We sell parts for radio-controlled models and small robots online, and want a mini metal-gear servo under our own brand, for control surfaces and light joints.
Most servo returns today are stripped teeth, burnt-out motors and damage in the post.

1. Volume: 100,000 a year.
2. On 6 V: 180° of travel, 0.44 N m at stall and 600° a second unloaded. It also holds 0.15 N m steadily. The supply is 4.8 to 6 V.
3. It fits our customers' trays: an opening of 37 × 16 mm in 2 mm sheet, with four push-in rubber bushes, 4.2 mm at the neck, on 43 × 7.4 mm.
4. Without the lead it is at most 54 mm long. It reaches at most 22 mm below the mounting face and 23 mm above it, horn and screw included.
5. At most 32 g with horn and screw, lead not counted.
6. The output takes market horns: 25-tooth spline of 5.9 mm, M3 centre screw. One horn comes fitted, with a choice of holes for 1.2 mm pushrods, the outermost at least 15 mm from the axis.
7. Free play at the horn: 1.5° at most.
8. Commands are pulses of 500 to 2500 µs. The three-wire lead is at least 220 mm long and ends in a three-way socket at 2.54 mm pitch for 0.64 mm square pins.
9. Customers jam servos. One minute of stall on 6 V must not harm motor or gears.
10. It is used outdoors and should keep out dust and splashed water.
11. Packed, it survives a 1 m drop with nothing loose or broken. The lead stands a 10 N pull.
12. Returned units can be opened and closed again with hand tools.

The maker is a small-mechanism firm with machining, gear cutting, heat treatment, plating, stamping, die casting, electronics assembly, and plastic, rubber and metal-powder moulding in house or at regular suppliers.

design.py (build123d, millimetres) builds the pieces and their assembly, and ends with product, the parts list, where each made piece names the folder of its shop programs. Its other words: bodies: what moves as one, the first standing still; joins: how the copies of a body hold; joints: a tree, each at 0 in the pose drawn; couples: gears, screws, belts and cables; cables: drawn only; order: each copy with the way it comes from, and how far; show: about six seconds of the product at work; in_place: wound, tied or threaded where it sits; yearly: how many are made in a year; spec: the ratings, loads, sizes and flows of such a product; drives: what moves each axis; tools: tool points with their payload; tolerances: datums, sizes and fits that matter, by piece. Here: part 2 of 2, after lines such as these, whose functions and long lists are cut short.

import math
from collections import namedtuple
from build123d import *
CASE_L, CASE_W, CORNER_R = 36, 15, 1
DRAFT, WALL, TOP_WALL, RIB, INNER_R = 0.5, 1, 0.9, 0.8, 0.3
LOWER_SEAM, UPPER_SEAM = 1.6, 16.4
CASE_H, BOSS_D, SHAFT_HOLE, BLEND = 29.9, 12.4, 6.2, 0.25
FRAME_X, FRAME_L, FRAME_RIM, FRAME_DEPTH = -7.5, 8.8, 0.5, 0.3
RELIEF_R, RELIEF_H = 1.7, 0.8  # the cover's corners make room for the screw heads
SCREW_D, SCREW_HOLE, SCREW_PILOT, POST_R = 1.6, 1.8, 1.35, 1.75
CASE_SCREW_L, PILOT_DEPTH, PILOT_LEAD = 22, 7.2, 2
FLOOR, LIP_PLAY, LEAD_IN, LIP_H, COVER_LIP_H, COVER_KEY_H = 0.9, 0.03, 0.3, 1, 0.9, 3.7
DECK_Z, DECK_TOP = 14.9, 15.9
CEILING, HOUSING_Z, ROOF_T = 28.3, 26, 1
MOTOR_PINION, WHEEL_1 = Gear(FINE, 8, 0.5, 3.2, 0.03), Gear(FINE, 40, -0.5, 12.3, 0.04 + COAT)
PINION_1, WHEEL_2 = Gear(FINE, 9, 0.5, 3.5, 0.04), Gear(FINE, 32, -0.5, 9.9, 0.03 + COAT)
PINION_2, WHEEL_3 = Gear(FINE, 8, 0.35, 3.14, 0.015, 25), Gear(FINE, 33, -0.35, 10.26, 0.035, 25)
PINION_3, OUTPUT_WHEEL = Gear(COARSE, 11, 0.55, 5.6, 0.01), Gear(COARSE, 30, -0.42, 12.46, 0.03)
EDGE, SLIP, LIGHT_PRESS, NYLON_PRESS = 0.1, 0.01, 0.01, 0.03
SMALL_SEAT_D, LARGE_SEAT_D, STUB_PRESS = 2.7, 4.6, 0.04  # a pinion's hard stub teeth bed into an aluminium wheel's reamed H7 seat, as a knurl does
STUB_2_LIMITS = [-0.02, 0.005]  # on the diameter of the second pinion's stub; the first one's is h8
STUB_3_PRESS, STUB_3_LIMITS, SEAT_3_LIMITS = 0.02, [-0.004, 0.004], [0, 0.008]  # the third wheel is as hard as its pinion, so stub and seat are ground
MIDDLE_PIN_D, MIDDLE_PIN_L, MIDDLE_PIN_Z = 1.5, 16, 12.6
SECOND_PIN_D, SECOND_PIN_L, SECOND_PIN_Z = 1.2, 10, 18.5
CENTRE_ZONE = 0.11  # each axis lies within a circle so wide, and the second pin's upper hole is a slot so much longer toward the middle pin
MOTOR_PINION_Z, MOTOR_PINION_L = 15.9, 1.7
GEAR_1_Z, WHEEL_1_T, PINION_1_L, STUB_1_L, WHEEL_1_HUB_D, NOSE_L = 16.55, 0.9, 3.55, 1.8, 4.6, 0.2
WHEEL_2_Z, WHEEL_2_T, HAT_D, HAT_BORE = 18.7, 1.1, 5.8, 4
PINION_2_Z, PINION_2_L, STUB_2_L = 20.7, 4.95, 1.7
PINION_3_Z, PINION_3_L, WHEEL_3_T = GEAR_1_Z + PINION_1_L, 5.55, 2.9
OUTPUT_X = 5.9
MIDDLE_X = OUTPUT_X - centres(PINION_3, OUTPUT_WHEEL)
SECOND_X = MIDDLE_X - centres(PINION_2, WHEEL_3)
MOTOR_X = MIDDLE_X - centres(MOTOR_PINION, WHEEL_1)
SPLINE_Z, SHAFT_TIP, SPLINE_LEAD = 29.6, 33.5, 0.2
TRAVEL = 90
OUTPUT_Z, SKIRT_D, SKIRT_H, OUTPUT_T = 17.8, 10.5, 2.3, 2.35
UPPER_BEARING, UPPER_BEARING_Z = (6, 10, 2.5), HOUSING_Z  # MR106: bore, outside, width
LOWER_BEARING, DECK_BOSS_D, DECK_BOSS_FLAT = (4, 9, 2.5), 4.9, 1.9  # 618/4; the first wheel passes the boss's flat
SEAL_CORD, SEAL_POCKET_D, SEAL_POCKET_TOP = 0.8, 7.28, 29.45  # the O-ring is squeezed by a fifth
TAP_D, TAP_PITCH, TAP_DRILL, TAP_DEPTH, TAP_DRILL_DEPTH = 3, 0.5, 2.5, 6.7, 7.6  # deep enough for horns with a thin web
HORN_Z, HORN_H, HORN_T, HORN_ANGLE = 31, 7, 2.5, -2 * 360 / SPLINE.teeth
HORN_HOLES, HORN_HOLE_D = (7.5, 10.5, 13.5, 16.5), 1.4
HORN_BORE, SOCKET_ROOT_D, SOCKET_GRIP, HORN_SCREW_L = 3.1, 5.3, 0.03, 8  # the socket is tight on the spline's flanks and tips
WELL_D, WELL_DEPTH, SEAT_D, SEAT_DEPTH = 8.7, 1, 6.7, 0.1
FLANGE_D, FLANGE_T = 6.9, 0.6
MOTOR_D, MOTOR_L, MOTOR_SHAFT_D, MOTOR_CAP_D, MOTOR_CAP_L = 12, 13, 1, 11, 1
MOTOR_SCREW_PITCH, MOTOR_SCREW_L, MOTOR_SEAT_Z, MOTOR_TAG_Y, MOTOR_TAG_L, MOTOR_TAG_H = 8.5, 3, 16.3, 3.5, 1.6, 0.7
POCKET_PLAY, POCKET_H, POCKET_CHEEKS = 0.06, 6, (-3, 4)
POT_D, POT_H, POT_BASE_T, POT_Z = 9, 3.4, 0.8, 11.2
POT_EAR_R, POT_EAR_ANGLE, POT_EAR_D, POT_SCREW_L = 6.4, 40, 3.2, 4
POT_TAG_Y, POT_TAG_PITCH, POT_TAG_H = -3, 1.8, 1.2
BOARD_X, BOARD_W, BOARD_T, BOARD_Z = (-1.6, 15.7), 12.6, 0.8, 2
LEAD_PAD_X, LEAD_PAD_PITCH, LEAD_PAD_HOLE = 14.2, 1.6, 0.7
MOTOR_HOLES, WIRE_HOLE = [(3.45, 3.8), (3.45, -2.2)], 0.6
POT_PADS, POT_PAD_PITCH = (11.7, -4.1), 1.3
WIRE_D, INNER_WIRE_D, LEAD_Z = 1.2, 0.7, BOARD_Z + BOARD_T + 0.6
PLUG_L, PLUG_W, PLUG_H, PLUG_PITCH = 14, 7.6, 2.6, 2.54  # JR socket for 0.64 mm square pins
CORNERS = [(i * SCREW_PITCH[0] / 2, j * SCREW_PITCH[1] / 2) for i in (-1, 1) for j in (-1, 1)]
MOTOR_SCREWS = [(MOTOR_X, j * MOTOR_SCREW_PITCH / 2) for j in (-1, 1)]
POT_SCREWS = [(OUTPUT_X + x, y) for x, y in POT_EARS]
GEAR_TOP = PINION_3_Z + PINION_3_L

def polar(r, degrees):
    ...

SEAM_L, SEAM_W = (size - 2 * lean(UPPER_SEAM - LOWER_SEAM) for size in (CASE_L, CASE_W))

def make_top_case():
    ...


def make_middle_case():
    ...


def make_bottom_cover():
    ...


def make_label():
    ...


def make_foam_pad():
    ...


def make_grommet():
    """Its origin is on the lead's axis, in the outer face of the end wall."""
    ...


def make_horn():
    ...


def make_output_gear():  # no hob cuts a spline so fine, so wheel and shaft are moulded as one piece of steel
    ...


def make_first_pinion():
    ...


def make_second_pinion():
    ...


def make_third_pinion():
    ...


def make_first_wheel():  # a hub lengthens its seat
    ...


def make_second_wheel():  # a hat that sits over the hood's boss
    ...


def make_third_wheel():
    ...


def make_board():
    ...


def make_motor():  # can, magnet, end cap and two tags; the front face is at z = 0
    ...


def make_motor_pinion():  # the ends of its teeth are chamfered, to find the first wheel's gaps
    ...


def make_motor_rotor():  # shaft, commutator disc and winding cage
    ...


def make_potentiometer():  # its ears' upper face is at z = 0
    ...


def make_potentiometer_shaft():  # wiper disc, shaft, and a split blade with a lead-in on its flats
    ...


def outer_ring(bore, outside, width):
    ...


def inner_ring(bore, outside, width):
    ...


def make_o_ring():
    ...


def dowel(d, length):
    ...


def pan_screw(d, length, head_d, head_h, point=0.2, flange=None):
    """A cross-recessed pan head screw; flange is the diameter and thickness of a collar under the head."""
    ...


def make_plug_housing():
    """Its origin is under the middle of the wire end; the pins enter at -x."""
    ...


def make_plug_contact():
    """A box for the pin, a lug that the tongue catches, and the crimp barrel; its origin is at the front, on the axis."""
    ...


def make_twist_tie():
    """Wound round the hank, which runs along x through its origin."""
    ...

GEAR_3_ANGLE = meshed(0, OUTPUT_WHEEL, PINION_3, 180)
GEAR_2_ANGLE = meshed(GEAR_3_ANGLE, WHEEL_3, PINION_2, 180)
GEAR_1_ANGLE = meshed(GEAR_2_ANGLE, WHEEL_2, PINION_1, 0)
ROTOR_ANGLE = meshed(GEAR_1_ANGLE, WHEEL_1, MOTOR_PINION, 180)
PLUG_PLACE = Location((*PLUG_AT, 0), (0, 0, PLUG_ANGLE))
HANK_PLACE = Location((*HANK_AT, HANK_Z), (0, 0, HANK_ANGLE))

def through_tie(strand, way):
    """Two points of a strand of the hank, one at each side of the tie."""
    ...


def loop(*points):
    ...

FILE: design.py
# The red wire of the lead: x, y, z, and how far the ribbon is rolled about it (0 lies flat, 90 has white on top)
LEAD_PATH = [
    (CASE_L / 2 - 1.6, 0, LEAD_Z, 0), (CASE_L / 2 + 3.4, 0, LEAD_Z, 0), (25, -1.5, 3.2, -80), (27.6, -5, 3, -105), (27.9, -9.3, 2.6, -55), (25.7, -14.2, 2.4, -10), (23.8, -19.8, 2.8, 30),
    *through_tie(2, -1),
    *loop((7.3, -23.3, 70), (0.4, -22.6, 70), (-4.2, -25.6, 75), (-5.2, -31, 95), (-2.3, -35, 110), (2.7, -35.7, 110), (9.7, -33.6, 110)),
    *through_tie(-2, 1),
    *loop((28.5, -29.3, 125), (33.5, -29.3, 130), (37.2, -27.6, 115), (38.6, -24.2, 85), (37, -20.3, 55), (32.4, -19.2, 50), (26.7, -21.8, 60)),
    *through_tie(1, -1),
    *loop((7.3, -26.2, 75), (1.8, -25.5, 75), (-1.2, -26.8, 80), (-2.1, -29.6, 95), (-0.4, -32.2, 105), (3, -32.8, 105), (8.4, -31.4, 105)),
    *through_tie(-1, 1),
    *loop((27.8, -27.6, 125), (32.5, -27.9, 130), (35.3, -26.7, 115), (36.4, -24.2, 85), (35.2, -21.6, 55), (32.1, -20.8, 50), (26.9, -23.3, 60)),
    *through_tie(0, -1),
    (8.5, -29.3, 1.7, 45), (2.5, -28.9, 0.6, 0), (-6.5, -27.3, 0.6, 0)]


def run(points):
    """A cable's way on the case: each point with the direction in which the cable passes it."""
    points = [Vector(p) for p in points]
    steps = [(b - a).normalized() for a, b in zip(points, points[1:])]
    ways = [steps[0], *((a + b).normalized() for a, b in zip(steps, steps[1:])), steps[-1]]
    return [["case", list(p), list(way)] for p, way in zip(points, ways)]


def lead_wire(k):
    """Black (-1), red (0) or white (1), from its plated hole in the board to its contact in the plug."""
    centre = run([p[:3] for p in LEAD_PATH])
    points = [(LEAD_PAD_X, k * LEAD_PAD_PITCH, LEAD_Z)]
    for (_, at, way), (*_, roll) in zip(centre, LEAD_PATH):
        across, up = polar(k * WIRE_D, roll)
        points.append(Vector(at) + Vector(-way[1], way[0], 0).normalized() * across + Vector(0, 0, up))
    points[2] = Vector(LEAD_PATH[1][:3]) + Vector(0, k * WIRE_D, 0)
    wire = run(points + [(PLUG_PLACE * Pos(x, -k * PLUG_PITCH, PLUG_H / 2)).position for x in (0.3, -5.5)])
    wire[1][2] = wire[2][2] = [1, 0, 0]
    wire[-2][2] = wire[-1][2]
    return wire


def motor_wire(pad_x, pad_y):
    """From tag to pad: up between motor and board, and down again in an arch that lets the board be lifted out."""
    tag_y, tag_z = math.copysign(MOTOR_TAG_Y, pad_y), DECK_Z - MOTOR_L - MOTOR_TAG_H + INNER_WIRE_D / 3
    rise_x, r = BOARD_X[0] - 2 * INNER_WIRE_D, 3.3 * INNER_WIRE_D
    top_z = DECK_Z - POCKET_H - INNER_WIRE_D / 2
    arch_z = top_z - (pad_x - rise_x) / 2
    return [["case", at, way] for at, way in (
        ([MOTOR_X + MOTOR_TAG_L / 2, tag_y, tag_z], [1, 0, 0]), ([rise_x - r, tag_y, tag_z], [1, 0, 0]),
        ([rise_x, tag_y, tag_z + r], [0, 0, 1]), ([rise_x, tag_y, arch_z], [0, 0, 1]),
        ([(rise_x + pad_x) / 2, (tag_y + pad_y) / 2, top_z], [pad_x - rise_x, pad_y - tag_y, 0]),
        ([pad_x, pad_y, arch_z], [0, 0, -1]), ([pad_x, pad_y, BOARD_Z + BOARD_T], [0, 0, -1]))]


def sensor_wire(k):
    """From tag to pad, with a loop that lets the board be lifted out."""
    tag_x, pad_x = OUTPUT_X + k * POT_TAG_PITCH, POT_PADS[0] + k * POT_PAD_PITCH
    tag_z, pad_z, r = POT_Z - POT_BASE_T - POT_TAG_H, BOARD_Z + BOARD_T, 3.3 * INNER_WIRE_D
    bend_y = 1 - k
    return [["case", at, way] for at, way in (
        ([tag_x, POT_TAG_Y, tag_z], [0, 0, -1]), ([tag_x, POT_TAG_Y + r, tag_z - r], [0, 1, 0]),
        ([(tag_x + pad_x) / 2, bend_y + (pad_x - tag_x) / 2, (tag_z + pad_z) / 2], [1, 0, -0.3]),
        ([pad_x, POT_PADS[1] + r, pad_z + r], [0, -1, 0]), ([pad_x, POT_PADS[1], pad_z], [0, 0, -1]))]


if __name__ == "__main__":
    case_screw = pan_screw(SCREW_D, CASE_SCREW_L, 3.2, RELIEF_H, point=0.8)
    motor_screw = pan_screw(SCREW_D, MOTOR_SCREW_L, 2.4, 0.55)
    sensor_screw = pan_screw(SCREW_D, POT_SCREW_L, 3, RELIEF_H, point=0.8)
    contact = make_plug_contact()
    assembly = Compound(children=[
        Location() * make_middle_case(),  # Middle case-1
        Location() * make_top_case(),  # Top case-1
        Location() * make_bottom_cover(),  # Bottom cover-1
        *[Location((x, y, RELIEF_H), (180, 0, 0)) * case_screw for x, y in CORNERS],  # Case screw
        Location((FRAME_X, 0, CASE_H - FRAME_DEPTH)) * make_label(),  # Label-1
        Location((MOTOR_X, 0, DECK_Z)) * make_motor(),  # Motor-1
        Location((MOTOR_X, 0, DECK_Z)) * make_motor_rotor(),  # Motor rotor-1
        *[Location((x, y, MOTOR_SEAT_Z)) * motor_screw for x, y in MOTOR_SCREWS],  # Motor screw
        Location((MOTOR_X, 0, MOTOR_PINION_Z), (0, 0, ROTOR_ANGLE)) * make_motor_pinion(),  # Motor pinion-1
        Location((MIDDLE_X, 0, MIDDLE_PIN_Z)) * dowel(MIDDLE_PIN_D, MIDDLE_PIN_L),  # Middle pin-1
        Location((SECOND_X, 0, SECOND_PIN_Z)) * dowel(SECOND_PIN_D, SECOND_PIN_L),  # Second pin-1
        Location((MIDDLE_X, 0, GEAR_1_Z), (0, 0, GEAR_1_ANGLE)) * make_first_wheel(),  # First wheel-1
        Location((MIDDLE_X, 0, GEAR_1_Z), (0, 0, GEAR_1_ANGLE)) * make_first_pinion(),  # First pinion-1
        Location((SECOND_X, 0, WHEEL_2_Z), (0, 0, GEAR_2_ANGLE)) * make_second_wheel(),  # Second wheel-1
        Location((SECOND_X, 0, PINION_2_Z), (0, 0, GEAR_2_ANGLE)) * make_second_pinion(),  # Second pinion-1
        Location((MIDDLE_X, 0, GEAR_TOP - WHEEL_3_T), (0, 0, GEAR_3_ANGLE)) * make_third_wheel(),  # Third wheel-1
        Location((MIDDLE_X, 0, PINION_3_Z), (0, 0, GEAR_3_ANGLE)) * make_third_pinion(),  # Third pinion-1
        Location((OUTPUT_X, 0, OUTPUT_Z)) * make_output_gear(),  # Output gear-1
        Location((OUTPUT_X, 0, OUTPUT_Z)) * inner_ring(*LOWER_BEARING),  # Lower bearing inner ring-1
        Location((OUTPUT_X, 0, OUTPUT_Z)) * outer_ring(*LOWER_BEARING),  # Lower bearing outer ring-1
        Location((OUTPUT_X, 0, UPPER_BEARING_Z)) * inner_ring(*UPPER_BEARING),  # Upper bearing inner ring-1
        Location((OUTPUT_X, 0, UPPER_BEARING_Z)) * outer_ring(*UPPER_BEARING),  # Upper bearing outer ring-1
        Location((OUTPUT_X, 0, SEAL_POCKET_TOP - SEAL_CORD / 2)) * make_o_ring(),  # Shaft O-ring-1
        Location((OUTPUT_X, 0, HORN_Z), (0, 0, HORN_ANGLE)) * make_horn(),  # Horn-1
        Location((OUTPUT_X, 0, HORN_Z + HORN_H - SEAT_DEPTH), (0, 0, 10)) * pan_screw(TAP_D, HORN_SCREW_L, 5.5, 2.2, flange=(FLANGE_D, FLANGE_T)),  # Horn screw-1
        Location((OUTPUT_X, 0, POT_Z)) * make_potentiometer(),  # Potentiometer-1
        Location((OUTPUT_X, 0, POT_Z)) * make_potentiometer_shaft(),  # Potentiometer shaft-1
        *[Location((x, y, POT_Z - POT_BASE_T), (180, 0, 0)) * sensor_screw for x, y in POT_SCREWS],  # Sensor screw
        Location((0, 0, BOARD_Z)) * make_board(),  # Board-1
        Location((OUTPUT_X, 0, FLOOR)) * make_foam_pad(),  # Foam pad-1
        Location((CASE_L / 2, 0, LEAD_Z)) * make_grommet(),  # Grommet-1
        PLUG_PLACE * make_plug_housing(),  # Plug housing-1
        *[PLUG_PLACE * Pos(0.8 - PLUG_L, k * PLUG_PITCH, PLUG_H / 2) * contact for k in (-1, 0, 1)],  # Plug contact
        HANK_PLACE * make_twist_tie(),  # Twist tie-1
    ])

UP, DOWN = [0, 0, 1], [0, 0, -1]
MOTOR = "coreless DC motor 12 x 13 mm with leads, 6 V, 4.7 Ohm, 3.5 mN m at stall, 20200 rpm"
SENSOR = "servo potentiometer 5 kOhm, 9 mm, 220 degrees, split blade, with leads"
PLUG = "JR servo plug, 3 ways at 2.54 mm, gilded crimp contacts, 3 A"
CASE_PLASTIC = {"material": "PA6-GF30", "finish": "#1c1c1e plastic"}
WHEEL_METAL = {"material": "aluminium 7075-T6", "finish": "grey hard anodised aluminium"}
PINION_METAL = {"material": "case-hardening steel 16MnCr5", "finish": "steel"}  # a shallow case, as the pinions' bores are too small to grind


def male(d, pitch, length):
    return [{"male": True, "d": d, "pitch": pitch, "from": [0, 0, 0], "to": [0, 0, -length]}]


def hinge(name, x, z, **more):
    return {"name": name, "type": "hinge", "on": "case", "moves": name, "at": [x, 0, z], "axis": UP, **more}


def gear_centres(seat_d, seat_z, *holes):
    """A case part's pin holes, placed from the upper seam and the output bearing's seat."""
    seam, seat = [OUTPUT_X, (SEAM_W - TOP_WALL) / 2, UPPER_SEAM], [OUTPUT_X + seat_d / 2, 0, seat_z]
    return {"datums": [seam, seat, holes[0]], "features": [{"at": at, "position": CENTRE_ZONE} for at in (seat, *holes)]}


product = {
    "name": "Mini digital metal-gear servo",
    "yearly": 100000,
    "pieces": {
        "Top case": {"folder": "top_case", **CASE_PLASTIC},
        "Middle case": {"folder": "middle_case", **CASE_PLASTIC},
        "Bottom cover": {"folder": "bottom_cover", **CASE_PLASTIC},
        "Horn": {"folder": "horn", "material": "PA6-GF30", "finish": "#2c2c2e plastic"},
        "Label": {"folder": "label", "material": "PET", "finish": "#d22a46 plastic"},
        "Grommet": {"folder": "grommet", "material": "rubber NBR", "finish": "black rubber"},
        "Foam pad": {"folder": "foam_pad", "material": "foam", "finish": "black foam"},
        "Output gear": {"folder": "output_gear", "material": "stainless steel 420", "finish": "stainless steel",
                        "threads": [{"male": False, "d": TAP_D, "pitch": TAP_PITCH, "from": [0, 0, SHAFT_TIP - OUTPUT_Z], "to": [0, 0, SHAFT_TIP - OUTPUT_Z - TAP_DEPTH]}]},
        "First wheel": {"folder": "first_wheel", **WHEEL_METAL},
        "Second wheel": {"folder": "second_wheel", **WHEEL_METAL},
        "Third wheel": {"folder": "third_wheel", **PINION_METAL},
        "First pinion": {"folder": "first_pinion", **PINION_METAL},
        "Second pinion": {"folder": "second_pinion", **PINION_METAL},
        "Third pinion": {"folder": "third_pinion", **PINION_METAL},
        "Board": {"folder": "board", "material": "FR4", "finish": "green"},
        "Motor": {"bought": MOTOR, "material": "steel", "finish": "zinc steel", "grams": 6.8,
                  "threads": [{"male": False, "d": SCREW_D, "pitch": 0.35, "from": [0, y, 0], "to": [0, y, -2.1]} for x, y in MOTOR_SCREWS]},
        "Motor rotor": {"bought": MOTOR, "material": "steel", "finish": "copper", "grams": 1.2},
        "Motor pinion": {"bought": "brass motor pinion, module 0.3, 8 teeth, for a 1 mm shaft", "material": "brass C360", "finish": "brass"},
        "Potentiometer": {"bought": SENSOR, "material": "PBT-GF30", "finish": "#2f6b45 plastic", "grams": 0.6},
        "Potentiometer shaft": {"bought": SENSOR, "material": "brass C360", "finish": "brass", "grams": 0.4},
        "Upper bearing inner ring": {"bought": "ball bearing MR106 6x10x2.5", "material": "bearing steel 100Cr6", "finish": "steel", "grams": 0.2},
        "Upper bearing outer ring": {"bought": "ball bearing MR106 6x10x2.5", "material": "bearing steel 100Cr6", "finish": "steel", "grams": 0.4},
        "Lower bearing inner ring": {"bought": "ball bearing 618/4 4x9x2.5", "material": "bearing steel 100Cr6", "finish": "steel", "grams": 0.15},
        "Lower bearing outer ring": {"bought": "ball bearing 618/4 4x9x2.5", "material": "bearing steel 100Cr6", "finish": "steel", "grams": 0.45},
        "Shaft O-ring": {"bought": "ORING 6x0.8", "material": "rubber NBR"},
        "Middle pin": {"bought": "hardened and ground steel pin 1.5 h5 x 16", "material": "bearing steel 100Cr6", "finish": "steel"},
        "Second pin": {"bought": "hardened and ground steel pin 1.2 h5 x 10", "material": "bearing steel 100Cr6", "finish": "steel"},
        "Case screw": {"bought": "thread-forming pan head screw 1.6x22, cross recess", "material": "steel", "finish": "nickel steel", "threads": male(SCREW_D, -0.64, CASE_SCREW_L)},
        "Sensor screw": {"bought": "thread-forming pan head screw 1.6x4, cross recess", "material": "steel", "finish": "nickel steel", "threads": male(SCREW_D, -0.64, POT_SCREW_L)},
        "Motor screw": {"bought": "pan head screw JCIS 10-70 M1.6x3, cross recess, locking patch", "material": "steel", "finish": "nickel steel", "threads": male(SCREW_D, 0.35, MOTOR_SCREW_L)},
        "Horn screw": {"bought": "pan head screw with collar M3x8, cross recess, locking patch", "material": "steel", "finish": "blackened steel", "threads": male(TAP_D, TAP_PITCH, HORN_SCREW_L)},
        "Plug housing": {"bought": PLUG, "material": "PBT-GF30", "finish": "#1c1c1e plastic", "grams": 0.25},
        "Plug contact": {"bought": PLUG, "material": "phosphor bronze", "finish": "gold", "grams": 0.07},
        "Twist tie": {"bought": "twist tie, PVC-coated wire", "material": "PVC", "finish": "#2c2c2e plastic", "grams": 0.2},
    },
    "bodies": {
        "case": ["Middle case-1"],
        "output": ["Output gear-1", "Horn-1", "Horn screw-1", "Upper bearing inner ring-1", "Lower bearing outer ring-1", "Potentiometer shaft-1"],
        "third gear": ["Third wheel-1", "Third pinion-1"],
        "second gear": ["Second wheel-1", "Second pinion-1"],
        "first gear": ["First wheel-1", "First pinion-1"],
        "rotor": ["Motor rotor-1", "Motor pinion-1"],
    },
    # The pins' upper ends and the bearings' inner rings are slip fits.
    "joins": [
        ["Motor pinion-1", "Motor rotor-1", "press"],
        ["First pinion-1", "First wheel-1", "press"],
        ["Second pinion-1", "Second wheel-1", "press"],
        ["Third pinion-1", "Third wheel-1", "press"],
        ["Middle pin-1", "Middle case-1", "press"],
        ["Second pin-1", "Middle case-1", "press"],
        ["Lower bearing outer ring-1", "Output gear-1", "press"],
        ["Upper bearing outer ring-1", "Top case-1", "press"],
        ["Horn-1", "Output gear-1", "press"],
        ["Foam pad-1", "Bottom cover-1", "glue"],
        ["Label-1", "Top case-1", "glue"],
    ],
    "joints": [
        hinge("output", OUTPUT_X, UPPER_BEARING_Z, range=[-TRAVEL, TRAVEL]),
        hinge("third gear", MIDDLE_X, PINION_3_Z + PINION_3_L / 2),
        hinge("second gear", SECOND_X, PINION_2_Z + PINION_2_L / 2),
        hinge("first gear", MIDDLE_X, GEAR_1_Z + PINION_1_L / 2),
        hinge("rotor", MOTOR_X, DECK_Z),
    ],
    "couples": [
        {"follows": "third gear", "drive": "output", "ratio": -OUTPUT_WHEEL.teeth / PINION_3.teeth, "between": ["Third pinion-1", "Output gear-1"]},
        {"follows": "second gear", "drive": "third gear", "ratio": -WHEEL_3.teeth / PINION_2.teeth, "between": ["Second pinion-1", "Third wheel-1"]},
        {"follows": "first gear", "drive": "second gear", "ratio": -WHEEL_2.teeth / PINION_1.teeth, "between": ["First pinion-1", "Second wheel-1"]},
        {"follows": "rotor", "drive": "first gear", "ratio": -WHEEL_1.teeth / MOTOR_PINION.teeth, "between": ["Motor pinion-1", "First wheel-1"]},
    ],
    # Behind the 0.3 Ohm of lead and bridge the motor stalls at 1.2 A and 3.3 mN m: x 200 x 0.67 gives 0.44 N m, and a third of that lasts.
    # 20200 rpm / 200 gives 600 degrees a second.
    "drives": [{"joint": "output", "by": ["Motor-1", "Motor rotor-1"], "rated": 0.15, "peak": 0.44, "speed": 600, "brake": False}],
    "tools": [{"on": "Horn-1", "at": [OUTPUT_X + polar(HORN_HOLES[-1], HORN_ANGLE)[0], polar(HORN_HOLES[-1], HORN_ANGLE)[1], HORN_Z + HORN_H], "payload_kg": 0.9}],
    # Rail VIN: 4.8 to 6 V, 1.3 A at stall, from the receiver through the plug (3 A) and the red and black wires (26 AWG) to J1.
    # Rail +3V3: 10 mA from the regulator U2, for the controller U1 and the potentiometer.
    # Motor: H-bridge Q1 to Q4 (5 A; U1 drives each gate apart, with dead time, and brakes on both low sides), through the holes M1 and two wires of 28 AWG.
    # Potentiometer: +3V3, ground and wiper through the holes RV1 and three wires, to an analogue input of U1.
    # Command: pulses of 500 to 2500 us on the white wire, to a timer input of U1. There is no holding brake, fan or stop button.
    # U1 keeps commands within the travel, short of the stops, and after 2 s of stall cuts the duty to a third (0.8 W) until the output moves.
    "cables": [
        *[{"d": WIRE_D, "finish": f"{colour} plastic", "through": lead_wire(k)} for k, colour in ((-1, "black"), (0, "#e8281e"), (1, "white"))],
        *[{"d": INNER_WIRE_D, "finish": f"{colour} plastic", "through": motor_wire(*hole)} for hole, colour in zip(MOTOR_HOLES, ("red", "black"))],
        *[{"d": INNER_WIRE_D, "finish": f"{colour} plastic", "through": sensor_wire(k)} for k, colour in ((-1, "black"), (0, "white"), (1, "red"))],
    ],
    "order": [
        {"put": ["Middle case-1"]},
        # The hood stands on an anvil while the second pin is pressed in, so the first wheel goes under it afterwards.
        {"put": ["Second pin-1"], "from": UP, "travel": 16},
        {"group": "first gear", "steps": [{"put": ["First wheel-1"]}, {"put": ["First pinion-1"], "from": UP, "travel": 4}]},
        {"put": ["@first gear"], "from": [0, -1, 0], "travel": 15},
        {"put": ["Middle pin-1"], "from": UP, "travel": 16},
        {"group": "motor", "steps": [{"put": ["Motor-1", "Motor rotor-1"]}, {"put": ["Motor pinion-1"], "from": UP, "travel": 4}]},
        {"put": ["@motor"], "from": DOWN, "travel": 20},
        {"put": ["Motor screw-1", "Motor screw-2"], "from": UP, "travel": 15},
        {"put": ["Potentiometer-1", "Potentiometer shaft-1"], "from": DOWN, "travel": 26},
        {"put": ["Sensor screw-1", "Sensor screw-2"], "from": DOWN, "travel": 16},
        {"group": "second gear", "steps": [{"put": ["Second wheel-1"]}, {"put": ["Second pinion-1"], "from": UP, "travel": 4}]},
        {"put": ["@second gear"], "from": UP, "travel": 12},
        # The potentiometer comes set to its middle, and the output gear goes onto its blade with the lug toward the lead.
        {"group": "output", "steps": [
            {"put": ["Output gear-1"]},
            {"put": ["Lower bearing outer ring-1", "Lower bearing inner ring-1"], "from": DOWN, "travel": 5}]},
        {"put": ["@output"], "from": UP, "travel": 12},
        {"group": "third gear", "steps": [{"put": ["Third wheel-1"]}, {"put": ["Third pinion-1"], "from": DOWN, "travel": 6}]},
        {"put": ["@third gear"], "from": UP, "travel": 15},
        # The shaft enters the upper bearing first, and guides the top case onto pins and lips.
        {"group": "top", "steps": [
            {"put": ["Top case-1"]},
            {"put": ["Shaft O-ring-1"], "from": DOWN, "travel": 15},
            {"put": ["Upper bearing outer ring-1", "Upper bearing inner ring-1"], "from": DOWN, "travel": 15}]},
        {"put": ["@top"], "from": UP, "travel": 20},
        # The grommet is threaded on the lead, and all wires are soldered to the board outside the case, before board and grommet go in
        {"put": ["Board-1"], "from": DOWN, "travel": 6},
        {"put": ["Grommet-1"], "from": DOWN, "travel": 8},
        {"group": "cover", "steps": [{"put": ["Bottom cover-1"]}, {"put": ["Foam pad-1"], "from": UP, "travel": 6}]},
        {"put": ["@cover"], "from": DOWN, "travel": 6},
        {"put": [f"Case screw-{k}" for k in (1, 2, 3, 4)], "from": DOWN, "travel": 25},
        {"put": ["Label-1"], "from": UP, "travel": 6},
        {"put": ["Horn-1"], "from": UP, "travel": 6},
        {"put": ["Horn screw-1"], "from": UP, "travel": 12},
        {"put": ["Plug housing-1", "Plug contact-1", "Plug contact-2", "Plug contact-3"], "from": [-1, 0, 0], "travel": 10},
        {"put": ["Twist tie-1"], "in_place": "wound"},
    ],
    # Both moulds' core pins are corrected after the first shots, so that the gears' centres agree in deck and top case.
    "tolerances": {
        "Middle case": gear_centres(LOWER_BEARING[0] - SLIP, OUTPUT_Z + WALL, [MIDDLE_X, 0, DECK_Z], [SECOND_X, 0, PINION_2_Z - WALL]),
        "Top case": gear_centres(UPPER_BEARING[1] - NYLON_PRESS, HOUSING_Z + WALL, [MIDDLE_X, 0, HOUSING_Z + WALL], [SECOND_X, 0, HOUSING_Z + WALL]),
        "Second pinion": {"features": [{"at": [0, 0, STUB_2_L / 2], "d": SMALL_SEAT_D + STUB_PRESS, "size": STUB_2_LIMITS}]},
        "Third pinion": {"features": [{"at": [0, 0, PINION_3_L - WHEEL_3_T / 2], "d": LARGE_SEAT_D + STUB_3_PRESS, "size": STUB_3_LIMITS}]},
        "Third wheel": {"features": [{"at": [0, 0, WHEEL_3_T / 2], "d": LARGE_SEAT_D, "size": SEAT_3_LIMITS}]},
    },
    "show": [
        {"move": {"output": TRAVEL}, "seconds": 1.2},
        {"move": {"output": -TRAVEL}, "seconds": 2},
        {"move": {"output": 30}, "seconds": 1},
        {"move": {"output": -30}, "seconds": 0.7},
        {"move": {"output": 0}, "seconds": 0.8},
    ],
    "spec": {"grams": 29.5, "volts": 6, "watts": 7.2, "loads": [{"joint": "output", "newton_metres": 0.44}]},
}
